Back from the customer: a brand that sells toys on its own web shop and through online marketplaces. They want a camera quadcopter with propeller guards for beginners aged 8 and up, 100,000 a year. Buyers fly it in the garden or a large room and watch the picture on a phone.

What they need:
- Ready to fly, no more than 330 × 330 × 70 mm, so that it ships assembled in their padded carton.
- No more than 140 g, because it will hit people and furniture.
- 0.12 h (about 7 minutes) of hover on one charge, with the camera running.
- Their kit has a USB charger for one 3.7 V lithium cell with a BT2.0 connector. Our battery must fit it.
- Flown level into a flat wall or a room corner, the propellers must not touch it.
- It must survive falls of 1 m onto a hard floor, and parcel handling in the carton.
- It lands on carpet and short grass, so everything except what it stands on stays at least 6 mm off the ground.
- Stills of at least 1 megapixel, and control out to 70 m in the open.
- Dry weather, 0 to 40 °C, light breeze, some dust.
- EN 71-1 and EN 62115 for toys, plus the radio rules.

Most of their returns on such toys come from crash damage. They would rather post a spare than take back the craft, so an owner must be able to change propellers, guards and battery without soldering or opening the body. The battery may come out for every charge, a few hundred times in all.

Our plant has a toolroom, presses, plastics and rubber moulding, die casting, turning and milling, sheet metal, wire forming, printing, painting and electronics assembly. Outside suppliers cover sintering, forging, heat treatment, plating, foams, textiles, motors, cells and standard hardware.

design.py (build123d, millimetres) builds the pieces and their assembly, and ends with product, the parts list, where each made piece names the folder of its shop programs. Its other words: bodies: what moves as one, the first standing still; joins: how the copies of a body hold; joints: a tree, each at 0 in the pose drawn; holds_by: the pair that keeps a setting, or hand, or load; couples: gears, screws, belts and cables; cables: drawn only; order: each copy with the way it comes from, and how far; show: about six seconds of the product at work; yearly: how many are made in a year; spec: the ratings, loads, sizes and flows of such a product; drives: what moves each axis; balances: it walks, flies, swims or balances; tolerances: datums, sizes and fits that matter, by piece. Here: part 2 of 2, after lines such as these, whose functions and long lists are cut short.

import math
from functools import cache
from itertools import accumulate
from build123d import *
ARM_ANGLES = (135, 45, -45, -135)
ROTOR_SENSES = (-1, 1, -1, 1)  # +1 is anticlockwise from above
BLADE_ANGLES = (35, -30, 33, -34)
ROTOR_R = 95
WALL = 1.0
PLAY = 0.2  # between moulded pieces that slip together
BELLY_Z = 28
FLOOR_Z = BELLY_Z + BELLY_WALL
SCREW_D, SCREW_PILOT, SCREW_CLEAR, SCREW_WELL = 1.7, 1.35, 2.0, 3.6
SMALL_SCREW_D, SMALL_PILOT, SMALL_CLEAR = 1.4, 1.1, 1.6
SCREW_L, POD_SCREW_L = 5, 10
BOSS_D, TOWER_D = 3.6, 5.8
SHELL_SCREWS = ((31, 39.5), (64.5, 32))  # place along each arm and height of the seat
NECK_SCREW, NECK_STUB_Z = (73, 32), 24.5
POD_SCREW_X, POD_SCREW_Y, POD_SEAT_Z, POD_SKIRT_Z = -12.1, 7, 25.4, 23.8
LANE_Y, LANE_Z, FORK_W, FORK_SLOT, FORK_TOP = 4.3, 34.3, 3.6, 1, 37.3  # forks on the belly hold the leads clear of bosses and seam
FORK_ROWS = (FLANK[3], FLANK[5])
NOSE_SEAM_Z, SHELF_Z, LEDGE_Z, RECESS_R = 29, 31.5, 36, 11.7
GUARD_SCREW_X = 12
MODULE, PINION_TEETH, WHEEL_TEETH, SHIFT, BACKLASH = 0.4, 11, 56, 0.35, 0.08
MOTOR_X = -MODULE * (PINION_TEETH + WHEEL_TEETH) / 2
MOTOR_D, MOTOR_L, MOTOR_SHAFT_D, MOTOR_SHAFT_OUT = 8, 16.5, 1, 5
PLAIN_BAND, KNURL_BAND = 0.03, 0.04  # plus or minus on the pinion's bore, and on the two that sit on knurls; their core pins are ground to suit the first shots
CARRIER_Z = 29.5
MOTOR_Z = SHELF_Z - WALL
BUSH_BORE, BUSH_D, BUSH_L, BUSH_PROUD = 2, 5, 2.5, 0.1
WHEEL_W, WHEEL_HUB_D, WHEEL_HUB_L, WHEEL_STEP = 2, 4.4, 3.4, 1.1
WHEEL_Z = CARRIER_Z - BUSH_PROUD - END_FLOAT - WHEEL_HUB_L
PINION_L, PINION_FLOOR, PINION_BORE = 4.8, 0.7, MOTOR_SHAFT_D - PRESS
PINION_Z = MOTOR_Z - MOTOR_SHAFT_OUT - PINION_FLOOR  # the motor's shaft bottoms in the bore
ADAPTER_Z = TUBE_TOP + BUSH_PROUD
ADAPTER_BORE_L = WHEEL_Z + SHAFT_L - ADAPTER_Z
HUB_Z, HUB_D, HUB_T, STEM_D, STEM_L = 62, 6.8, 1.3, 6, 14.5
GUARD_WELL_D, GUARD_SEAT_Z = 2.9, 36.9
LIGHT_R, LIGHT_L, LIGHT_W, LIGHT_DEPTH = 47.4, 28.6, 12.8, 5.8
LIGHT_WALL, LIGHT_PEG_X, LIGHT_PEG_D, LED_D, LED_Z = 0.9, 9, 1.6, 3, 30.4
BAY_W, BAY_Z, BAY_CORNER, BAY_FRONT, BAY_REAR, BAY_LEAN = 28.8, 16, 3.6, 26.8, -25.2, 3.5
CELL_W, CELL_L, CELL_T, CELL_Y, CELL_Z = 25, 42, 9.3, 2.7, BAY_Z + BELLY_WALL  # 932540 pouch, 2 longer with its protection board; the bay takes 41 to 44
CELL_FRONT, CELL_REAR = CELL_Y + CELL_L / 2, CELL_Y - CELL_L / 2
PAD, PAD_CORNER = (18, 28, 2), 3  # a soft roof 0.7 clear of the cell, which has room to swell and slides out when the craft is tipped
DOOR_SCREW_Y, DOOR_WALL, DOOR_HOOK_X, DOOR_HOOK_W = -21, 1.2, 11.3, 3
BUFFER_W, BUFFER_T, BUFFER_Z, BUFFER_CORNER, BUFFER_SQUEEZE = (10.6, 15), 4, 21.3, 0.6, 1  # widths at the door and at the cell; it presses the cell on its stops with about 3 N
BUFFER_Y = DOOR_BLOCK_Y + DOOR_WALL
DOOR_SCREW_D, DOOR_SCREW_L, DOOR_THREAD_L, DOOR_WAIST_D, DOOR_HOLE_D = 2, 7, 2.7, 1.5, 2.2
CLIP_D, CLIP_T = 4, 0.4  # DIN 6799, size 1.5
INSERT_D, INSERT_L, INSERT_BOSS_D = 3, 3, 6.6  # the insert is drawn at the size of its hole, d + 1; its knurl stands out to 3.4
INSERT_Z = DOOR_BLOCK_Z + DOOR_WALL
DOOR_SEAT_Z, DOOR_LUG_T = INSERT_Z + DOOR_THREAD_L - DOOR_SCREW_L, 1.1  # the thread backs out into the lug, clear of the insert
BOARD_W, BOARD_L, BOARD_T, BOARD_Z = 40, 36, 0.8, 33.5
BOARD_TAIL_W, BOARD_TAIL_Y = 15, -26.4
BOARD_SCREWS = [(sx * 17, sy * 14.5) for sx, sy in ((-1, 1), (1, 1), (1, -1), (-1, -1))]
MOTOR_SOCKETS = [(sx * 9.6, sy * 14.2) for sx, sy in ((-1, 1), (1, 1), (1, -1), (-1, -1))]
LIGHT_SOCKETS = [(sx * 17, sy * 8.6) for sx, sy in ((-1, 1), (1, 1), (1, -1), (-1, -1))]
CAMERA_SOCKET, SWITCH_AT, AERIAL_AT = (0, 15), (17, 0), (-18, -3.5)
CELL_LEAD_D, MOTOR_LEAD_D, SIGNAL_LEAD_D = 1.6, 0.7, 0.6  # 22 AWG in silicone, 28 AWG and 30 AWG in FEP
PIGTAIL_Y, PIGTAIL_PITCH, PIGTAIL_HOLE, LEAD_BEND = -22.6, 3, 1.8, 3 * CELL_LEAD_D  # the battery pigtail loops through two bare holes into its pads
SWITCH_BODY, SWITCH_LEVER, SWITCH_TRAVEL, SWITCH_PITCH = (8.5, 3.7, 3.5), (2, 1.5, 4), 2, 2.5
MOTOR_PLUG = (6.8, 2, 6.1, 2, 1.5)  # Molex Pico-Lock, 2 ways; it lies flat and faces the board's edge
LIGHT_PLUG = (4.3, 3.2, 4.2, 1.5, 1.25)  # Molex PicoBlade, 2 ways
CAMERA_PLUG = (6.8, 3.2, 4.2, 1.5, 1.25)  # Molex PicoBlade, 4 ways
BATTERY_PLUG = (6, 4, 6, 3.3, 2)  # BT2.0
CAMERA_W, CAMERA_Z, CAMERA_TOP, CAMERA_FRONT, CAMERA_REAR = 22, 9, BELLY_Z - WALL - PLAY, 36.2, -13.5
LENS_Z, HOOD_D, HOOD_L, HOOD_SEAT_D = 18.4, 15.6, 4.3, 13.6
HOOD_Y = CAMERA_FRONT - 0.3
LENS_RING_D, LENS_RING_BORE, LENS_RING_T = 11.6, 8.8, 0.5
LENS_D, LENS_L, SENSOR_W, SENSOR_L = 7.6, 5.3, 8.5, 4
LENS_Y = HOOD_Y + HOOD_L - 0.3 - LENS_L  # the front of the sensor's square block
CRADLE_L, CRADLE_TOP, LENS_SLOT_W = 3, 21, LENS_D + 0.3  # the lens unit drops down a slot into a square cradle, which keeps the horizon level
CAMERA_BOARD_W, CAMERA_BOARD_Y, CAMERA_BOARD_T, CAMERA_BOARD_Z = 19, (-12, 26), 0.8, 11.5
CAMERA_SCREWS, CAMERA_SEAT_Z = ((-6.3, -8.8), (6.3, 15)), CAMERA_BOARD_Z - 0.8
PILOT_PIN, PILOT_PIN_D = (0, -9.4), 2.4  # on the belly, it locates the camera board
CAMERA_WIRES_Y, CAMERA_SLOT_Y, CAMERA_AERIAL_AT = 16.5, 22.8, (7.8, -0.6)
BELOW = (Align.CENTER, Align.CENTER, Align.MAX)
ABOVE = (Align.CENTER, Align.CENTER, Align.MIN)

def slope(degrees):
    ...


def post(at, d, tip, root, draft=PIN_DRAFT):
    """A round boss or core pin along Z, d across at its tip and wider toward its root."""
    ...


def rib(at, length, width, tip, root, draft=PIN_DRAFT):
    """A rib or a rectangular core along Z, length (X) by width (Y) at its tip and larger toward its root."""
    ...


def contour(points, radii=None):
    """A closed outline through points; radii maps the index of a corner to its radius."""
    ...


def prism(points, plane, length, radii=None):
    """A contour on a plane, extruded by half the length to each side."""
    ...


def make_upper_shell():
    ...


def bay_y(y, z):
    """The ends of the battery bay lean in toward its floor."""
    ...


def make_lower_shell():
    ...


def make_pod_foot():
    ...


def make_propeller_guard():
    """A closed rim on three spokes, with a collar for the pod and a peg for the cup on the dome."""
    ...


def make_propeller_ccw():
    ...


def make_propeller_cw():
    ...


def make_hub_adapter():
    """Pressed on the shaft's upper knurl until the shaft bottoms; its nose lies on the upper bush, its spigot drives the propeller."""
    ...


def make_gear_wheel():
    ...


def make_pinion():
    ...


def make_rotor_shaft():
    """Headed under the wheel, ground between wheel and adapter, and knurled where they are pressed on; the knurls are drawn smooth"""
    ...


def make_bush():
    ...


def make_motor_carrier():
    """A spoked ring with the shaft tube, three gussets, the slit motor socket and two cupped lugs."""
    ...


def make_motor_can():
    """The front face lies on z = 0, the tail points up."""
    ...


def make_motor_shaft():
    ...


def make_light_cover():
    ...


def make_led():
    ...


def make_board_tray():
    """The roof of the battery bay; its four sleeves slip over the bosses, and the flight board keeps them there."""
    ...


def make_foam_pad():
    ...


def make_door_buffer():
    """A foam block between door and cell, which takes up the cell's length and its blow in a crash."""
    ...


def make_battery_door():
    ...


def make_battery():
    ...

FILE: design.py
# ================================================================ Boards, plugs and switch
def board_outline():
    """Outline of the flight board, with the tail that takes the battery pigtail."""
    half = [(BOARD_TAIL_W / 2, BOARD_TAIL_Y), (BOARD_TAIL_W / 2, -BOARD_L / 2), (BOARD_W / 2, -BOARD_L / 2), (BOARD_W / 2, BOARD_L / 2)]
    return contour(half + [(-x, y) for x, y in half[::-1]], dict.fromkeys(range(8), 2))


def make_flight_board():
    with BuildPart() as board:
        with BuildSketch():
            add(Face(board_outline()))
            with Locations(*BOARD_SCREWS):
                Circle(SCREW_CLEAR / 2, mode=Mode.SUBTRACT)
            with Locations(SWITCH_AT), GridLocations(0, SWITCH_PITCH, 1, 3):
                Circle(0.45, mode=Mode.SUBTRACT)
            with Locations((-LEAD_BEND, PIGTAIL_Y)), GridLocations(0, PIGTAIL_PITCH, 1, 2):
                Circle(PIGTAIL_HOLE / 2, mode=Mode.SUBTRACT)
        extrude(amount=BOARD_T)
    return board.part


def camera_board_outline():
    half, (rear, front) = CAMERA_BOARD_W / 2, CAMERA_BOARD_Y
    return contour([(-half, rear), (half, rear), (half, front), (-half, front)], dict.fromkeys(range(4), 1))


def make_camera_board():
    with BuildPart() as board:
        with BuildSketch():
            add(Face(camera_board_outline()))
            with Locations(*CAMERA_SCREWS):
                Circle(SCREW_CLEAR / 2, mode=Mode.SUBTRACT)
            with Locations(PILOT_PIN):
                Circle(PILOT_PIN_D / 2, mode=Mode.SUBTRACT)
        extrude(amount=CAMERA_BOARD_T)
    return board.part


def socket(size):
    length, width, height, *_ = size
    with BuildPart() as part:
        Box(length, width, height, align=ABOVE)
        with Locations((0, 0, 1)):
            Box(length - 1, width - 1, height, align=ABOVE, mode=Mode.SUBTRACT)
        with Locations((0, width / 2, 1.5)):
            Box(1.2, 1.2, height, align=ABOVE, mode=Mode.SUBTRACT)  # keyway
    return part.part


def plug(size):
    length, width, height, out, _ = size
    with BuildPart() as part:
        with Locations((0, 0, 1)):
            Box(length - 1 + 0.04, width - 1 + 0.04, height - 1, align=ABOVE)
        chamfer(part.edges().group_by(Axis.Z)[0], 0.3)
        with Locations((0, 0, height)):
            Box(length - 0.2, width - 0.2, out, align=ABOVE)
        with Locations((0, width / 2 - 0.4, 2)):
            Box(1, 0.6, height - 2, align=ABOVE)  # key
    return part.part


def make_motor_socket():
    return socket(MOTOR_PLUG)


def make_motor_plug():
    return plug(MOTOR_PLUG)


def make_light_socket():
    return socket(LIGHT_PLUG)


def make_light_plug():
    return plug(LIGHT_PLUG)


def make_camera_socket():
    return socket(CAMERA_PLUG)


def make_camera_plug():
    return plug(CAMERA_PLUG)


def make_battery_socket():
    return socket(BATTERY_PLUG)


def make_battery_plug():
    return plug(BATTERY_PLUG)


def make_switch_body():
    length, width, height = SWITCH_BODY
    with BuildPart() as body:
        Box(length - 0.4, width - 0.4, height, align=ABOVE)
        with Locations((0, 0, 0.8)):
            Box(length, width, height - 0.8, align=ABOVE)  # the steel frame
        with Locations((0, 0, height - 1)):
            Box(SWITCH_LEVER[0] + SWITCH_TRAVEL + 0.2, SWITCH_LEVER[1] + 0.2, 1, align=ABOVE, mode=Mode.SUBTRACT)
        with GridLocations(SWITCH_PITCH, 0, 3, 1):
            Box(0.6, 0.4, 3.2, align=BELOW)
    return body.part


def make_switch_lever():
    with BuildPart() as lever:
        with Locations((-SWITCH_TRAVEL / 2, 0, SWITCH_BODY[2] - 0.95)):
            Box(*SWITCH_LEVER[:2], SWITCH_LEVER[2] + 0.95, align=ABOVE)
    return lever.part


# ================================================================ Camera
def camera_tub(wall):
    """The camera's box at its full height; with a wall, the room inside it."""
    front = CAMERA_FRONT - 1.4 * wall
    with BuildPart() as tub:
        for z in (CAMERA_Z + wall, CAMERA_TOP + 1 + wall):
            lean = (CAMERA_TOP - z) * slope(0.6)
            with BuildSketch(Plane.XY.offset(z)), Locations((0, (front + CAMERA_REAR + wall) / 2)):
                RectangleRounded(CAMERA_W - 2 * (wall + lean), front - CAMERA_REAR - wall - 2 * lean, 1.2 - wall)
        loft()
    return tub.part


def below_belly():
    """All that lies under the camera housing's rim, which follows the battery bay."""
    nose = BAY_FRONT + 0.15
    return prism([(-40, BAY_Z), (bay_y(nose, BAY_Z), BAY_Z), (bay_y(nose, CAMERA_TOP), CAMERA_TOP), (60, CAMERA_TOP), (60, -10), (-40, -10)], Plane.YZ, 80)


def lens_opening():
    """The hole and the shallow seat for the lens hood."""
    plane = Plane((0, HOOD_Y, LENS_Z), z_dir=(0, 1, 0))
    return Solid.make_cylinder(HOOD_SEAT_D / 2, 2.5, plane.offset(-1.5)).fuse(Solid.make_cylinder(HOOD_D / 2 + 0.1, 1, plane))


def lens_cradle():
    """A sill under the sensor's block, a post on each side and a flange behind each post; the flat cable leaves between the flanges."""
    back, half = LENS_Y - SENSOR_L - PLAY, SENSOR_W / 2 + 0.12
    posts = [rib((side * (half + WALL / 2), back + (CRADLE_L - WALL) / 2), WALL, CRADLE_L + WALL, CRADLE_TOP, CAMERA_Z) for side in (-1, 1)]
    flanges = [rib((side * (half - 0.1), back - WALL / 2 + 0.05), 2, WALL - 0.1, CRADLE_TOP - 1, CAMERA_Z) for side in (-1, 1)]
    return [*posts, *flanges, rib((0, back + CRADLE_L - WALL), 2 * half + WALL, WALL, LENS_Z - SENSOR_W / 2 - 0.05, CAMERA_Z)]


@cache
def camera_housing_forms():
    """The skin, the room inside, the pads under the board and the lens unit's cradle, the holes cored from inside, and the wells of the screws."""
    pads = [post(at, TOWER_D - 0.2, CAMERA_BOARD_Z, CAMERA_Z) for at in CAMERA_SCREWS] + [post((-x, y), 2, CAMERA_BOARD_Z, CAMERA_Z) for x, y in CAMERA_SCREWS]
    holes = [post(at, SCREW_CLEAR, CAMERA_SEAT_Z - 0.5, CAMERA_BOARD_Z + 1) for at in CAMERA_SCREWS]
    holes.append(rib((0, CAMERA_FRONT - 0.6), LENS_SLOT_W, 2, LENS_Z + LENS_SLOT_W / 2, CAMERA_TOP + 1, 2))
    wells = [post(at, SCREW_WELL - 0.1, CAMERA_SEAT_Z, CAMERA_Z - 1) for at in CAMERA_SCREWS]
    vents = [rib((0, y), 8, 1.2, CAMERA_Z + WALL + 0.5, CAMERA_Z - 1, 3) for y in (-3, 0, 3, 6, 9)]
    return camera_tub(0) & below_belly(), camera_tub(WALL), pads + lens_cradle(), holes, wells + vents


def make_camera_housing():
    skin, room, pads, holes, openings = camera_housing_forms()
    with BuildPart() as housing:
        add(skin)
        add(room.cut(*pads), mode=Mode.SUBTRACT)
        add(holes + openings, mode=Mode.SUBTRACT)
        add(lens_opening(), mode=Mode.SUBTRACT)
    return housing.part


def make_camera_lid():
    length = CAMERA_FRONT - BAY_FRONT - 0.2
    with BuildPart() as lid:
        with BuildSketch(), Locations((0, -length / 2)):
            RectangleRounded(CAMERA_W, length, 1.2)
        extrude(amount=WALL)
        add([rib((side * (CAMERA_W / 2 - 1.5 * WALL - PLAY / 2), -length / 2 - 0.5), WALL, length - 2.8, -2, 0) for side in (-1, 1)])  # lips inside the walls
        hood = Solid.make_cylinder(HOOD_D / 2 + 0.1, 4, Plane((0, -3, LENS_Z - CAMERA_TOP), z_dir=(0, 1, 0)))
        add(rib((0, -0.65), LENS_SLOT_W + PLAY, 1.2, -2, 0.5).cut(hood))  # a tongue shuts the slot over the lens hood
    return lid.part


def make_lens_hood():
    """A round cup with a spigot for the housing, a tube for the lens unit and a recess for the bright ring."""
    out, seat_r, bore, back = HOOD_D / 2, (HOOD_SEAT_D - PLAY) / 2, (LENS_D + PLAY) / 2, LENS_Y - HOOD_Y
    ring, roof = (LENS_RING_D + PLAY) / 2, HOOD_L - LENS_RING_T - WALL
    with BuildPart() as hood:
        with BuildSketch(Plane.XZ):
            Polygon((bore, roof), (bore + 0.05, back + 0.3), (bore + 0.35, back), (bore + WALL + 0.05, back), (bore + WALL + 0.1, roof), (seat_r - WALL - 0.05, roof), (seat_r - WALL, -1.1), (seat_r - 0.3, -1.1), (seat_r, -0.8), (seat_r, 0), (out, 0),
                    (out - 0.06, HOOD_L - 0.6), (out - 0.7, HOOD_L), (ring, HOOD_L), (ring, HOOD_L - LENS_RING_T), (bore, HOOD_L - LENS_RING_T), align=None)
        revolve(axis=Axis.Z)
    return hood.part


def make_lens_ring():
    with BuildPart() as ring:
        with BuildSketch():
            Circle(LENS_RING_D / 2)
            Circle(LENS_RING_BORE / 2, mode=Mode.SUBTRACT)
        extrude(amount=LENS_RING_T)
    return ring.part


def make_lens_unit():
    with BuildPart() as unit:
        Box(SENSOR_W, SENSOR_W, SENSOR_L, align=BELOW)
        Cylinder(LENS_D / 2, LENS_L, align=ABOVE)
        with Locations((0, 0, LENS_L)):
            Cylinder(LENS_D / 2 - 0.8, 1, align=BELOW, mode=Mode.SUBTRACT)
    return unit.part


def make_lens_glass():
    radius = LENS_D / 2 - 0.8
    with BuildPart() as glass:
        with BuildSketch(Plane.XZ):
            with BuildLine():
                Polyline((0, 1.1), (0, 0), (radius, 0), (radius, 0.4))
                TangentArc((0, 1.1), (radius, 0.4), tangent=(1, 0))
            make_face()
        revolve(axis=Axis.Z)
    return glass.part


# ================================================================ Screws
def tapping_screw(d, length):
    head, high = 1.9 * d, 0.83 * d
    with BuildPart() as screw:
        with BuildSketch(Plane.XZ):
            with BuildLine():
                Polyline((0, high), (0, -length), (0.15, -length), (d / 2, 0.8 * d - length), (d / 2, 0), (head / 2, 0), (head / 2, 0.55 * high))
                TangentArc((0, high), (head / 2, 0.55 * high), tangent=(1, 0))
            make_face()
        revolve(axis=Axis.Z)
        with Locations((0, 0, high / 2)), PolarLocations(0, 2, 0, 180):
            Box(d, 0.2 * d, high, align=ABOVE, mode=Mode.SUBTRACT)
    return screw.part


def make_shell_screw():
    return tapping_screw(SCREW_D, SCREW_L)


def make_pod_screw():
    return tapping_screw(SCREW_D, POD_SCREW_L)


def make_small_screw():
    return tapping_screw(SMALL_SCREW_D, SCREW_L)


def make_door_screw():
    """A captive screw: an ISO 7045 pan head, a waist and a short thread."""
    thread, waist, shoulder = DOOR_SCREW_D / 2, DOOR_WAIST_D / 2, DOOR_THREAD_L - DOOR_SCREW_L
    with BuildPart() as screw:
        with BuildSketch(Plane.XZ):
            with BuildLine():
                Polyline((0, 1.6), (0, -DOOR_SCREW_L), (0.75, -DOOR_SCREW_L), (thread, 0.25 - DOOR_SCREW_L), (thread, shoulder), (waist, shoulder), (waist, 0), (2, 0), (2, 0.7))
                TangentArc((0, 1.6), (2, 0.7), tangent=(1, 0))
            make_face()
        revolve(axis=Axis.Z)
        with Locations((0, 0, 0.6)), PolarLocations(0, 2, 0, 180):
            Box(DOOR_SCREW_D, 0.4, 1.6, align=ABOVE, mode=Mode.SUBTRACT)
    return screw.part


def make_door_clip():
    """DIN 6799 E-clip, open toward -Y."""
    with BuildPart() as clip:
        with BuildSketch():
            Circle(CLIP_D / 2)
            Circle(DOOR_WAIST_D / 2, mode=Mode.SUBTRACT)
            Polygon((-0.64, 0), (-0.64, -0.6), (-0.9, -CLIP_D / 2), (0.9, -CLIP_D / 2), (0.64, -0.6), (0.64, 0), align=None, mode=Mode.SUBTRACT)
        extrude(amount=CLIP_T)
    return clip.part


def make_door_insert():
    with BuildPart() as insert:
        Cylinder(INSERT_D / 2, INSERT_L, align=BELOW)
        Cylinder(DOOR_SCREW_D / 2, INSERT_L, align=BELOW, mode=Mode.SUBTRACT)
    return insert.part


# ================================================================ Places
ARMS = [Rot(0, 0, angle) for angle in ARM_ANGLES]
PODS = [arm * Pos(ROTOR_R, 0, 0) for arm in ARMS]
ROTORS = [Pos(pod.position) * Rot(0, 0, angle) for pod, angle in zip(PODS, BLADE_ANGLES)]
FLIP = Rot(180, 0, 0)
BOARD_TOP = BOARD_Z + BOARD_T
MOTOR_PLUG_PLACES = [Pos(*at, BOARD_TOP + MOTOR_PLUG[1] / 2) * Rot(0, 0, 180 * (at[1] > 0)) * Rot(90, 0, 0) * Pos(0, 0, -MOTOR_PLUG[2] / 2) for at in MOTOR_SOCKETS]
LIGHT_PLUG_PLACES = [Pos(*at, BOARD_TOP) * Rot(0, 0, 90) for at in LIGHT_SOCKETS]
CAMERA_PLUG_PLACE = Pos(*CAMERA_SOCKET, BOARD_TOP)
BATTERY_PLUG_AT = ((BATTERY_PLUG[2] + BATTERY_PLUG[3]) / 2, CELL_REAR - LEAD_BEND - BATTERY_PLUG[4] / 2, CELL_Z + BATTERY_PLUG[1] / 2)
BATTERY_PLUG_PLACE = Location(Plane(BATTERY_PLUG_AT, x_dir=(0, 1, 0), z_dir=(-1, 0, 0)))  # plugged outside, then tucked in behind the cell
SWITCH_PLACE = Pos(*SWITCH_AT, BOARD_Z) * Rot(0, 0, 90) * FLIP
HOOD_PLACE = Pos(0, HOOD_Y, LENS_Z) * Rot(-90, 0, 0)
LENS_PLACE = HOOD_PLACE * Pos(0, 0, LENS_Y - HOOD_Y)

if __name__ == "__main__":
    foot, guard, carrier, bush = make_pod_foot(), make_propeller_guard(), make_motor_carrier(), make_bush()
    wheel, pinion, shaft, adapter = make_gear_wheel(), make_pinion(), make_rotor_shaft(), make_hub_adapter()
    clockwise, anticlockwise, can, motor_shaft = make_propeller_cw(), make_propeller_ccw(), make_motor_can(), make_motor_shaft()
    cover, led, screw, pod_screw, small_screw = make_light_cover(), make_led(), make_shell_screw(), make_pod_screw(), make_small_screw()
    motor_socket, motor_plug, light_socket, light_plug = make_motor_socket(), make_motor_plug(), make_light_socket(), make_light_plug()
    assembly = Compound(children=[
        Rot(0, 0, 45) * make_upper_shell(),  # Upper shell-1
        Pos(0, 0, 0) * make_lower_shell(),  # Lower shell-1
        *[pod * foot for pod in PODS],  # Pod foot
        *[pod * guard for pod in PODS],  # Propeller guard
        *[pod * carrier for pod in PODS],  # Motor carrier
        *[pod * Pos(0, 0, z) * bush for pod in PODS for z in (CARRIER_Z - BUSH_PROUD, ADAPTER_Z - BUSH_L)],  # Bush
        *[pod * Pos(MOTOR_X, 0, MOTOR_Z) * can for pod in PODS],  # Motor can
        *[pod * Pos(MOTOR_X, 0, MOTOR_Z) * motor_shaft for pod in PODS],  # Motor shaft
        *[pod * Pos(MOTOR_X, 0, PINION_Z) * pinion for pod in PODS],  # Pinion
        *[pod * Pos(0, 0, WHEEL_Z) * Rot(0, 0, 180 / WHEEL_TEETH) * wheel for pod in PODS],  # Gear wheel
        *[pod * Pos(0, 0, WHEEL_Z) * shaft for pod in PODS],  # Rotor shaft
        *[rotor * Pos(0, 0, ADAPTER_Z) * adapter for rotor in ROTORS],  # Hub adapter
        *[rotor * Pos(0, 0, HUB_Z) * clockwise for rotor in ROTORS[0::2]],  # Propeller CW
        *[rotor * Pos(0, 0, HUB_Z) * anticlockwise for rotor in ROTORS[1::2]],  # Propeller CCW
        *[rotor * Pos(0, 0, HUB_Z) * small_screw for rotor in ROTORS],  # Propeller screw
        *[pod * Pos(GUARD_SCREW_X, 0, GUARD_SEAT_Z) * small_screw for pod in PODS],  # Guard screw
        *[pod * Pos(POD_SCREW_X, side * POD_SCREW_Y, POD_SEAT_Z) * FLIP * pod_screw for pod in PODS for side in (-1, 1)],  # Pod screw
        *[arm * Pos(NECK_SCREW[0], 0, NECK_SCREW[1]) * FLIP * screw for arm in ARMS],  # Neck screw
        *[arm * Pos(r, 0, z) * FLIP * screw for arm in ARMS for r, z in SHELL_SCREWS],  # Shell screw
        *[arm * Pos(LIGHT_R, 0, BELLY_Z) * cover for arm in ARMS],  # Light cover
        *[arm * Pos(LIGHT_R, 0, LED_Z + 1) * Rot(0, 0, 90) * FLIP * led for arm in ARMS],  # LED
        Pos(0, 0, FLOOR_Z) * make_board_tray(),  # Board tray-1
        Pos(0, 0, FLOOR_Z - PAD[2]) * make_foam_pad(),  # Foam pad-1
        Pos(0, 0, BOARD_Z) * make_flight_board(),  # Flight board-1
        *[Pos(*at, BOARD_TOP) * screw for at in BOARD_SCREWS],  # Board screw
        *[place * motor_socket for place in MOTOR_PLUG_PLACES],  # Motor socket
        *[place * motor_plug for place in MOTOR_PLUG_PLACES],  # Motor plug
        *[place * light_socket for place in LIGHT_PLUG_PLACES],  # Light socket
        *[place * light_plug for place in LIGHT_PLUG_PLACES],  # Light plug
        CAMERA_PLUG_PLACE * make_camera_socket(),  # Camera socket-1
        CAMERA_PLUG_PLACE * make_camera_plug(),  # Camera plug-1
        BATTERY_PLUG_PLACE * make_battery_socket(),  # Battery socket-1
        BATTERY_PLUG_PLACE * make_battery_plug(),  # Battery plug-1
        SWITCH_PLACE * make_switch_body(),  # Switch body-1
        SWITCH_PLACE * make_switch_lever(),  # Switch lever-1
        Pos(0, CELL_Y, CELL_Z) * make_battery(),  # Battery-1
        Pos(0, BAY_REAR, 0) * Rot(90, 0, 0) * make_battery_door(),  # Battery door-1
        Pos(0, BUFFER_Y, BUFFER_Z) * make_door_buffer(),  # Door buffer-1
        Pos(0, DOOR_SCREW_Y, DOOR_SEAT_Z) * FLIP * make_door_screw(),  # Door screw-1
        Pos(0, DOOR_SCREW_Y, INSERT_Z - CLIP_T) * make_door_clip(),  # Door clip-1
        Pos(0, DOOR_SCREW_Y, INSERT_Z) * FLIP * make_door_insert(),  # Door insert-1
        Pos(0, 0, 0) * make_camera_housing(),  # Camera housing-1
        Pos(0, CAMERA_FRONT, CAMERA_TOP) * make_camera_lid(),  # Camera lid-1
        Pos(0, 0, CAMERA_BOARD_Z) * make_camera_board(),  # Camera board-1
        *[Pos(*at, CAMERA_SEAT_Z) * FLIP * screw for at in CAMERA_SCREWS],  # Camera screw
        HOOD_PLACE * make_lens_hood(),  # Lens hood-1
        HOOD_PLACE * Pos(0, 0, HOOD_L - LENS_RING_T) * make_lens_ring(),  # Lens ring-1
        LENS_PLACE * make_lens_unit(),  # Lens unit-1
        LENS_PLACE * Pos(0, 0, LENS_L - 1) * make_lens_glass(),  # Lens glass-1
    ])


# ================================================================ Product
def spot(place, x, y, z):
    return [round(v, 2) for v in (place * Pos(x, y, z)).position]


def way(place, point, heading):
    """A point of a cable and its direction there, both given at a place."""
    return ["frame", spot(place, *point), spot(Rot(*place.orientation), *Vector(heading).normalized())]


def pin(place, size, offset):
    """Where a lead enters a plug."""
    return way(place, (offset * size[4], 0, size[2] + size[3]), (0, 0, -1))


def side_of(place, arm):
    """The side of an arm on which a plug lies."""
    return math.copysign(1, (arm.inverse() * place).position.Y)


def motor_lead(k, pole):
    """Over the motor's tail, down the slit of its socket, round the neck's boss and through both forks to its plug; pole -1 is pin 1, the plus."""
    arm, place, motor, tail = ARMS[k], MOTOR_PLUG_PLACES[k], ROTOR_R + MOTOR_X, MOTOR_Z + MOTOR_L
    side, down, bend = side_of(place, arm), motor - MOTOR_D / 2 - 0.4, 3 * MOTOR_LEAD_D
    y, lane, z = pole * side * MOTOR_LEAD_D / 2, side * LANE_Y, LANE_Z + MOTOR_LEAD_D * (1 + pole / 2)
    route = [((motor + 1.6, 3 * y, tail - 0.4), (-1, 0, 0.8)), ((down + bend, y, tail + 1.35), (-1, 0, 0)), ((down, y, tail + 1.35 - bend), DOWN), ((down, y, z + 3.4), DOWN),
             ((down - 1.9, side * 2.2 + y, z + 0.7), (-0.7, side * 0.7, -0.4)), ((NECK_SCREW[0] - 2.5, lane, z), (-1, 0, 0)), *(((r, lane, z), (-1, 0, 0)) for r, *_ in FORK_ROWS[::-1]),
             ((SHELL_SCREWS[0][0] - 3, side * 7.6, z), (-1, side * 0.4, 0))]
    return [way(arm, *step) for step in route] + [pin(place, MOTOR_PLUG, pole / 2)]


def light_lead(k, pole):
    """From a leg of the lamp through the inner fork, on the side that the motor's leads leave free, to its plug."""
    arm, place = ARMS[k], LIGHT_PLUG_PLACES[k]
    side, z = side_of(place, arm), LANE_Z + SIGNAL_LEAD_D * (1 + pole / 2)
    route = [((LIGHT_R - 0.2, pole * 1.25, LED_Z + 4.6), (-1, side * 0.3, 0)), ((FORK_ROWS[0][0], side * LANE_Y, z), (-1, 0, 0)), ((SHELL_SCREWS[0][0], side * (LANE_Y + 0.6), z + 2), (-1, side * 0.1, 0.6))]
    turn = spot(place, pole * LIGHT_PLUG[4] / 2, 0, LIGHT_PLUG[2] + LIGHT_PLUG[3] + 2.4)
    return [way(arm, *step) for step in route] + [way(Pos(turn) * arm, (2.4, 0, 0), (-1, 0, 0)), pin(place, LIGHT_PLUG, pole / 2)]


def camera_lead(offset):
    """From the camera board up through the floor of the bay, ahead of the cell, to its plug on the flight board."""
    lane, rise, top = Pos(offset * CAMERA_PLUG[4], 0, 0), CELL_FRONT + 0.6, CAMERA_BOARD_Z + CAMERA_BOARD_T
    bow = BOARD_TOP + CAMERA_PLUG[2] + CAMERA_PLUG[3]
    route = [((0, CAMERA_WIRES_Y, top), UP), ((0, CAMERA_WIRES_Y + 2.6, top + 2.6), FRONT), ((0, rise - 2.4, top + 2.6), FRONT), ((0, rise, top + 5), UP), ((0, rise, bow), UP),
             ((0, (rise + CAMERA_SOCKET[1]) / 2, bow + 4), REAR)]
    return [way(lane, *step) for step in route] + [pin(CAMERA_PLUG_PLACE, CAMERA_PLUG, offset)]


def camera_aerial():
    """A thin coaxial lead along the housing's wall; its bare quarter wave stands in the nose, 7 clear of the board and 9 of the cell."""
    x, y, z, top = CAMERA_W / 2 - WALL - 0.9, CAMERA_FRONT - 2.6, CAMERA_BOARD_Z + CAMERA_BOARD_T, CAMERA_TOP - 2.8
    route = [((*CAMERA_AERIAL_AT, z), UP), ((x - 0.3, 3, z + 2.6), FRONT), ((x, y - 6, z + 1.6), FRONT), ((x, y, z + 4), UP), ((x, y, top - 3), UP), ((x - 3, y, top), (-1, 0, 0)), ((-x, y, top), (-1, 0, 0))]
    return [way(Pos(0, 0, 0), *step) for step in route]


def battery_lead(side):
    """From a tab of the cell round into the plug; side +1 is the plus."""
    x, _, z = BATTERY_PLUG_AT
    bend = LEAD_BEND + (1 - side) * BATTERY_PLUG[4] / 2
    return [way(Pos(-x - bend, CELL_REAR, z + 0.8), (0, 0, 0), REAR), pin(BATTERY_PLUG_PLACE, BATTERY_PLUG, side / 2)]

def pigtail_lead(side):
    """From the battery socket in a loop of slack round the buffer, up through the board's tail, which takes the pull, and over into its pad."""
    (x, y, z), bend, hole = BATTERY_PLUG_AT, LEAD_BEND, PIGTAIL_Y + side * PIGTAIL_PITCH / 2
    y += side * BATTERY_PLUG[4] / 2
    route = [((x, y, z), (1, 0, 0)), ((x + bend, (y + hole) / 2, z + bend), UP), ((x, hole, z + 2 * bend), (-1, 0, 0)), ((0, hole, z + 2 * bend), (-1, 0, 0)),
             ((-bend, hole, z + 3 * bend), UP), ((-bend, hole, BOARD_TOP + 0.5), UP), ((0, hole, BOARD_TOP + 0.5 + bend), (1, 0, 0)), ((bend, hole, BOARD_TOP), DOWN)]
    return [way(Pos(0, 0, 0), *step) for step in route]


def copies(name, count):
    return [f"{name}-{n + 1}" for n in range(count)]


def made(name, material, finish):
    return {name: {"folder": name.lower().replace(" ", "_"), "material": material, "finish": finish}}


def bought(name, what, material, finish, grams):
    return {name: {"bought": what, "material": material, "finish": finish, "grams": grams}}


UP, DOWN, FRONT, REAR = [0, 0, 1], [0, 0, -1], [0, 1, 0], [0, -1, 0]
RED, BLACK = "#ee2a1c plastic", "#222325 plastic"
DRIVES = range(1, 5)
PROPELLERS = ["Propeller CW-1", "Propeller CCW-1", "Propeller CW-2", "Propeller CCW-2"]
MOTOR = "coreless motor 8 x 16.5, shaft 1, 3.7 V, 60000 rpm, 2.1 A"
SWITCH = "miniature slide switch SS12D00G4, SPDT, 0.5 A"
FULL_RPM = 6800
LENS = "camera lens unit OV2640, 2 MP, with 24-way flat cable"
SOCKETS = [*copies("Motor socket", 4), *copies("Light socket", 4), "Camera socket-1"]


def drive_steps(n):
    return [
        {"group": f"spindle {n}", "steps": [{"put": [f"Rotor shaft-{n}"]}, {"put": [f"Gear wheel-{n}"], "from": UP, "travel": 30}]},
        {"group": f"motor {n}", "steps": [{"put": [f"Motor can-{n}", f"Motor shaft-{n}"]}, {"put": [f"Pinion-{n}"], "from": DOWN, "travel": 6}]},
        {"group": f"drive {n}", "steps": [
            {"put": [f"Motor carrier-{n}"]},
            {"put": [f"Bush-{2 * n - 1}"], "from": DOWN, "travel": 5},
            {"put": [f"Bush-{2 * n}"], "from": UP, "travel": 5},
            {"put": [f"@spindle {n}"], "from": DOWN, "travel": 30},
            {"put": [f"Hub adapter-{n}"], "from": UP, "travel": 10},
            {"put": [f"@motor {n}"], "from": UP, "travel": 22},
        ]},
    ]


product = {
    "name": "Toy camera quadcopter with propeller guards",
    "yearly": 100000,
    "pieces": {
        **made("Upper shell", "ABS", RED),
        **made("Lower shell", "ABS", BLACK),
        **made("Pod foot", "ABS", BLACK),
        **made("Propeller guard", "PP", BLACK),
        **made("Propeller CW", "PP", "#38393b plastic"),
        **made("Propeller CCW", "PP", "#38393b plastic"),
        **made("Hub adapter", "acetal (POM)", BLACK),
        **made("Motor carrier", "PA6", BLACK),
        **made("Gear wheel", "acetal (POM)", "#4a4a4c plastic"),
        **made("Pinion", "PA6", "white plastic"),
        **made("Rotor shaft", "stainless steel 304", "steel"),
        **made("Bush", "sintered bronze", "bronze"),
        **made("Light cover", "SAN", "#d8302a plastic"),  # translucent
        **made("Board tray", "ABS", "white plastic"),
        **made("Foam pad", "foam", "black foam"),  # soft polyurethane
        **made("Door buffer", "foam", "black foam"),  # closed-cell EVA, 50 kPa at a tenth of squeeze, drawn at its free length
        **made("Battery door", "ABS", BLACK),
        **made("Flight board", "FR4", "green"),
        **made("Camera housing", "ABS", BLACK),
        **made("Camera lid", "ABS", BLACK),
        **made("Camera board", "FR4", "green"),
        **made("Lens hood", "ABS", BLACK),
        **made("Lens ring", "aluminium 5052-H32", "aluminium"),
        **bought("Motor can", MOTOR, "steel, nickel plated", "nickel", 4.05),
        **bought("Motor shaft", MOTOR, "stainless steel", "steel", 0.15),
        # The thermistor trips the cell's own protection board, so two leads leave it; all are drawn as one pouch
        **bought("Battery", "lithium polymer pouch cell 932540, 3.7 V, 0.7 Ah, 25C, 9.3 x 25 x 42 with protection board and thermistor", "foil pouch, lithium polymer", "silver foil", 18.1),
        # Plugs and sockets are drawn as housings, without their contacts and solder pins
        **bought("Battery socket", "BT2.0 cable socket, 2 ways, 9 A lasting, 15 A burst", "PA6", "white plastic", 0.25),
        **bought("Battery plug", "BT2.0 plug, 2 ways, 9 A lasting, 15 A burst", "PA6", "white plastic", 0.25),
        **bought("Motor socket", "Molex Pico-Lock 1.5 board socket, 2 ways, 3.5 A", "PA6", "white plastic", 0.12),
        **bought("Motor plug", "Molex Pico-Lock 1.5 plug, 2 ways, 3.5 A", "PA6", "white plastic", 0.08),
        **bought("Light socket", "Molex PicoBlade board socket, 2 ways, 1 A", "PA6", "white plastic", 0.05),
        **bought("Light plug", "Molex PicoBlade plug, 2 ways, 1 A", "PA6", "white plastic", 0.03),
        **bought("Camera socket", "Molex PicoBlade board socket, 4 ways, 1 A", "PA6", "white plastic", 0.09),
        **bought("Camera plug", "Molex PicoBlade plug, 4 ways, 1 A", "PA6", "white plastic", 0.05),
        **bought("Switch body", SWITCH, "zinc steel", "zinc steel", 0.24),
        **bought("Switch lever", SWITCH, "pom", "black plastic", 0.04),
        **bought("Lens unit", LENS, "PC", "black plastic", 0.6),
        **bought("Lens glass", LENS, "glass", "clear", 0.05),
        "LED": {"bought": "LED 3", "finish": "red plastic"},
        **{name: {"bought": f"TAPPING {SCREW_D}x{SCREW_L}"} for name in ("Shell screw", "Neck screw", "Board screw", "Camera screw")},
        "Door screw": {"bought": f"captive pan head screw M{DOOR_SCREW_D} x {DOOR_SCREW_L}, waisted to {DOOR_WAIST_D}", "material": "steel, zinc plated", "finish": "zinc steel", "grams": 0.25,
                       "threads": [{"male": True, "d": DOOR_SCREW_D, "pitch": 0.4, "from": [0, 0, DOOR_THREAD_L - DOOR_SCREW_L], "to": [0, 0, -DOOR_SCREW_L]}]},
        "Door clip": {"bought": f"DIN6799 {DOOR_WAIST_D}"},
        "Door insert": {"bought": f"INSERT M{DOOR_SCREW_D}x{INSERT_L}"},
        **{name: {"bought": f"TAPPING {SMALL_SCREW_D}x{SCREW_L}", "finish": "nickel"} for name in ("Propeller screw", "Guard screw")},
        "Pod screw": {"bought": f"TAPPING {SCREW_D}x{POD_SCREW_L}"},
    },
    "bodies": {
        "frame": ["Upper shell-1"],
        **{f"rotor {n}": [f"Rotor shaft-{n}", f"Gear wheel-{n}", f"Hub adapter-{n}", PROPELLERS[n - 1], f"Propeller screw-{n}"] for n in DRIVES},
        **{f"armature {n}": [f"Motor shaft-{n}", f"Pinion-{n}"] for n in DRIVES},
        "switch lever": ["Switch lever-1"],
    },
    "joins": [
        # Wheel and adapter sit on knurls, the can and the bushes between crush ribs, the pinion on the motor's plain shaft.
        *[[f"{a}-{n}", f"{b}-{n}", "press"] for n in DRIVES for a, b in (("Gear wheel", "Rotor shaft"), ("Hub adapter", "Rotor shaft"), ("Pinion", "Motor shaft"), ("Motor can", "Motor carrier"))],
        *[[name, f"Motor carrier-{k // 2 + 1}", "press"] for k, name in enumerate(copies("Bush", 8))],
        *[[name, "Lower shell-1", "glue"] for name in copies("LED", 4)],
        *[[name, "Lower shell-1", "glue"] for name in copies("Light cover", 4)],
        *[[name, "Flight board-1", "solder"] for name in (*SOCKETS, "Switch body-1")],
        # Plugs hold by their contacts and friction latches, and pull out by hand
        *[[f"{kind} plug-{n}", f"{kind} socket-{n}", "press"] for n in DRIVES for kind in ("Motor", "Light")],
        ["Camera plug-1", "Camera socket-1", "press"],
        ["Battery plug-1", "Battery socket-1", "press"],
        ["Battery socket-1", "Lower shell-1", "rests"],  # on its pigtail, shut in between cell and door
        ["Door insert-1", "Lower shell-1", "press"],  # knurled and melted in
        ["Door clip-1", "Door screw-1", "snap"],  # over the waist, against the thread's shoulder
        ["Foam pad-1", "Board tray-1", "glue"],  # by its self-adhesive back
        ["Door buffer-1", "Battery door-1", "glue"],  # likewise
        ["Camera lid-1", "Camera housing-1", "glue"],
        ["Lens hood-1", "Camera housing-1", "glue"],
        ["Lens ring-1", "Lens hood-1", "glue"],
        ["Lens unit-1", "Camera housing-1", "glue"],  # on the sill of its cradle
        ["Lens glass-1", "Lens unit-1", "glue"],  # bought as one, focused and sealed by its maker
    ],
    "tolerances": {name: {"features": [{"at": [0, 0, round(length / 2, 1)], "size": [-band, band]}]}
                   for name, length, band in (("Pinion", PINION_L, PLAIN_BAND), ("Gear wheel", WHEEL_HUB_L, KNURL_BAND), ("Hub adapter", ADAPTER_BORE_L, KNURL_BAND))},
    "joints": [
        *[{"name": f"rotor {n}", "type": "hinge", "on": "frame", "moves": f"rotor {n}", "at": spot(pod, 0, 0, LEDGE_Z), "axis": [0, 0, sense]} for n, pod, sense in zip(DRIVES, PODS, ROTOR_SENSES)],
        *[{"name": f"motor {n}", "type": "hinge", "on": "frame", "moves": f"armature {n}", "at": spot(pod, MOTOR_X, 0, LEDGE_Z), "axis": [0, 0, sense]} for n, pod, sense in zip(DRIVES, PODS, ROTOR_SENSES)],
        {"name": "power switch", "type": "slide", "on": "frame", "moves": "switch lever", "at": spot(SWITCH_PLACE, 0, 0, SWITCH_BODY[2]), "axis": FRONT, "range": [0, SWITCH_TRAVEL], "holds_by": ["Switch body-1", "Switch lever-1"]},
    ],
    "couples": [{"follows": f"motor {n}", "drive": f"rotor {n}", "ratio": -WHEEL_TEETH / PINION_TEETH, "between": [f"Pinion-{n}", f"Gear wheel-{n}"]} for n in DRIVES],
    # Through 56 : 11 a propeller takes 3.8 mN m at 5,900 rpm in hover (1.6 A), and 5 mN m at full throttle (2.1 A), when the four lift 1.3 times the weight.
    # The motor is wound for a cell that sags: 0.57 mN m/A, 0.51 ohm. With 0.09 ohm in each branch and 0.06 ohm in cell, plug and fuse, it reaches full throttle
    # down to half charge (3.85 V at rest), and lifts 1.24 times the weight at 3.7 V and 1.14 at 3.5 V. The peak (3.2 A) is for spinning up. The motor's figures are estimates
    "drives": [{"joint": f"rotor {n}", "by": [f"Motor can-{n}", f"Motor shaft-{n}"], "rated": 0.005, "peak": 0.008, "speed": FULL_RPM * 6} for n in DRIVES],
    "balances": True,
    # Rails. VBAT: the cell, 3.7 V, 5.4 A in hover, 8.8 A at full throttle and 13.4 A for a tenth of a second, through 22 AWG leads, the battery plug, pigtail J1 and the 12 A fuse F1.
    #        VSW: VBAT behind the 0.5 A resettable fuse F2 and the slide switch, 0.1 A, for the regulator and the lights.
    #        +3V0: regulator U4, 40 mA, for the controller U1, the motion sensor U2 and the radio U3, all on the flight board.
    #        VCAM: VBAT behind the camera's own 1.1 A resettable fuse F3, 0.6 A at most; from 2.5 V up, the camera board's converter U2 lifts it to 4 V for the 3.3 V regulator U5.
    # Motors 1 to 4: from VBAT; low-side MOSFETs Q1 to Q4 with flyback diodes, sockets J2 to J5, two 28 AWG leads along each arm.
    #        The controller reads a shunt under each MOSFET. It holds each motor to 3.2 A as it spins up and 2.1 A after, and stops all four within 0.2 s when one is blocked.
    # Lights: 15 mA each from VSW, MOSFET Q5, sockets J6 to J9, two leads along each arm.
    # Camera board: VCAM, ground, VSW (which enables its converter) and shutter from socket J10; it feeds the lens unit 2.8 V and 1.2 V through the flat cable.
    # Stop: no motor current passes the slide switch; it takes the supply off the controller, and the gates' pull-downs stop all four motors. No brakes or encoders.
    "cables": [
        *[{"d": MOTOR_LEAD_D, "finish": f"{colour} plastic", "through": motor_lead(k, pole)} for k in range(4) for pole, colour in zip((-1, 1), (("red", "blue"), ("white", "black"))[k % 2])],
        *[{"d": SIGNAL_LEAD_D, "finish": f"{colour} plastic", "through": light_lead(k, pole)} for k in range(4) for pole, colour in ((-1, "red"), (1, "black"))],
        *[{"d": SIGNAL_LEAD_D, "finish": f"{colour} plastic", "through": camera_lead(k - 1.5)} for k, colour in enumerate(("red", "black", "white", "yellow"))],
        *[{"d": CELL_LEAD_D, "finish": f"{colour} silicone", "through": lead(side)} for lead in (battery_lead, pigtail_lead) for side, colour in ((1, "red"), (-1, "black"))],
        # The lens unit's flat cable, 6 wide at the sensor and 12.5 at its end, is drawn as its middle line
        {"d": 0.2, "finish": "orange plastic", "through": [way(LENS_PLACE, (0, SENSOR_W / 2 - 0.2, -SENSOR_L), (0, 0.3, -1)), way(Pos(0, CAMERA_BOARD_Y[1], CAMERA_BOARD_Z), (0, 2, 1.5), REAR), way(Pos(0, CAMERA_BOARD_Y[1], CAMERA_BOARD_Z), (0, -1, 1), REAR)]},
        {"d": 0.6, "finish": "grey pvc", "through": [way(Pos(*AERIAL_AT, BOARD_TOP), *step) for step in (((0, 0, 0), UP), ((6, 0, 9), (1, 0, 0.2)), ((26, 0, 10), (1, 0, 0)))]},  # radio aerial, a quarter wave
        {"d": 0.8, "finish": "grey plastic", "through": camera_aerial()},  # Wi-Fi aerial
    ],
    "order": [
        *[step for n in DRIVES for step in drive_steps(n)],
        {"group": "electronics", "steps": [
            {"put": ["Flight board-1"]},
            {"put": SOCKETS, "from": UP, "travel": 8},
            {"put": ["Switch body-1", "Switch lever-1"], "from": DOWN, "travel": 8},
        ]},
        {"group": "tray", "steps": [{"put": ["Board tray-1"]}, {"put": ["Foam pad-1"], "from": DOWN, "travel": 5}]},
        {"group": "hood", "steps": [{"put": ["Lens hood-1"]}, {"put": ["Lens ring-1"], "from": FRONT, "travel": 4}]},
        {"group": "camera", "steps": [
            {"put": ["Camera housing-1"]},
            {"put": ["Camera board-1", "Lens unit-1", "Lens glass-1"], "from": UP, "travel": 20},  # together, with the flat cable latched on the bench
            {"put": ["@hood"], "from": FRONT, "travel": 10},
            {"put": ["Camera lid-1"], "from": UP, "travel": 5},
        ]},
        # All is built up in the open belly, which lies in a nest; the leads are plugged and laid in their forks before the red shell comes down.
        {"put": ["Lower shell-1"]},
        {"put": ["Door insert-1"], "from": DOWN, "travel": 5},
        {"put": ["@camera"], "from": DOWN, "travel": 20},
        {"put": copies("Camera screw", 2), "from": DOWN, "travel": 8},
        {"put": copies("Light cover", 4), "from": DOWN, "travel": 5},
        {"put": copies("LED", 4), "from": UP, "travel": 10},
        {"put": ["@tray"], "from": UP, "travel": 12},
        {"put": ["@electronics"], "from": UP, "travel": 12},
        {"put": copies("Board screw", 4), "from": UP, "travel": 8},
        {"put": [*copies("Light plug", 4), "Camera plug-1"], "from": UP, "travel": 8},
        {"put": copies("Pod foot", 4), "from": UP, "travel": 12},
        *[{"put": [f"@drive {n}"], "from": UP, "travel": 15} for n in DRIVES],
        {"put": ["Motor plug-1", "Motor plug-2"], "from": FRONT, "travel": 6},
        {"put": ["Motor plug-3", "Motor plug-4"], "from": REAR, "travel": 6},
        {"put": ["Upper shell-1"], "from": UP, "travel": 35},
        {"put": [*copies("Shell screw", 8), *copies("Neck screw", 4), *copies("Pod screw", 8)], "from": DOWN, "travel": 14},
        {"put": copies("Propeller guard", 4), "from": UP, "travel": 32},
        {"put": copies("Guard screw", 4), "from": UP, "travel": 8},
        {"put": PROPELLERS, "from": UP, "travel": 16},
        {"put": copies("Propeller screw", 4), "from": UP, "travel": 8},
        {"put": ["Battery-1"], "from": REAR, "travel": 50},
        {"group": "battery plugs", "steps": [{"put": ["Battery socket-1"]}, {"put": ["Battery plug-1"], "from": [-1, 0, 0], "travel": 8}]},
        {"put": ["@battery plugs"], "from": REAR, "travel": 12},
        {"group": "door", "steps": [{"put": ["Battery door-1"]}, {"put": ["Door buffer-1"], "from": FRONT, "travel": 8}]},
        {"put": ["@door"], "path": [[0, 0, -1.3], [0, -12, 0]]},
        {"put": ["Door screw-1"], "from": DOWN, "travel": 8},
        {"put": ["Door clip-1"], "from": FRONT, "travel": 4},
    ],
    "show": [
        {"move": {"power switch": SWITCH_TRAVEL}, "seconds": 0.5},
        {"light": True, "seconds": 0.5},
        {"move": {f"rotor {n}": 720 for n in DRIVES}, "seconds": 1.5},  # spin up
        {"move": {f"rotor {n}": 2520 for n in DRIVES}, "seconds": 2, "steady": True},  # hover
        {"move": {f"rotor {n}": 3600 + 720 * (n % 2) for n in DRIVES}, "seconds": 1.5, "steady": True},  # yaw: one diagonal runs faster
    ],
    "spec": {"grams": 136, "size": [279, 279, 63], "volts": 3.7, "watts": 20, "run_hours": 0.12, "rpm": FULL_RPM, "use": "toy, outdoor"},
}
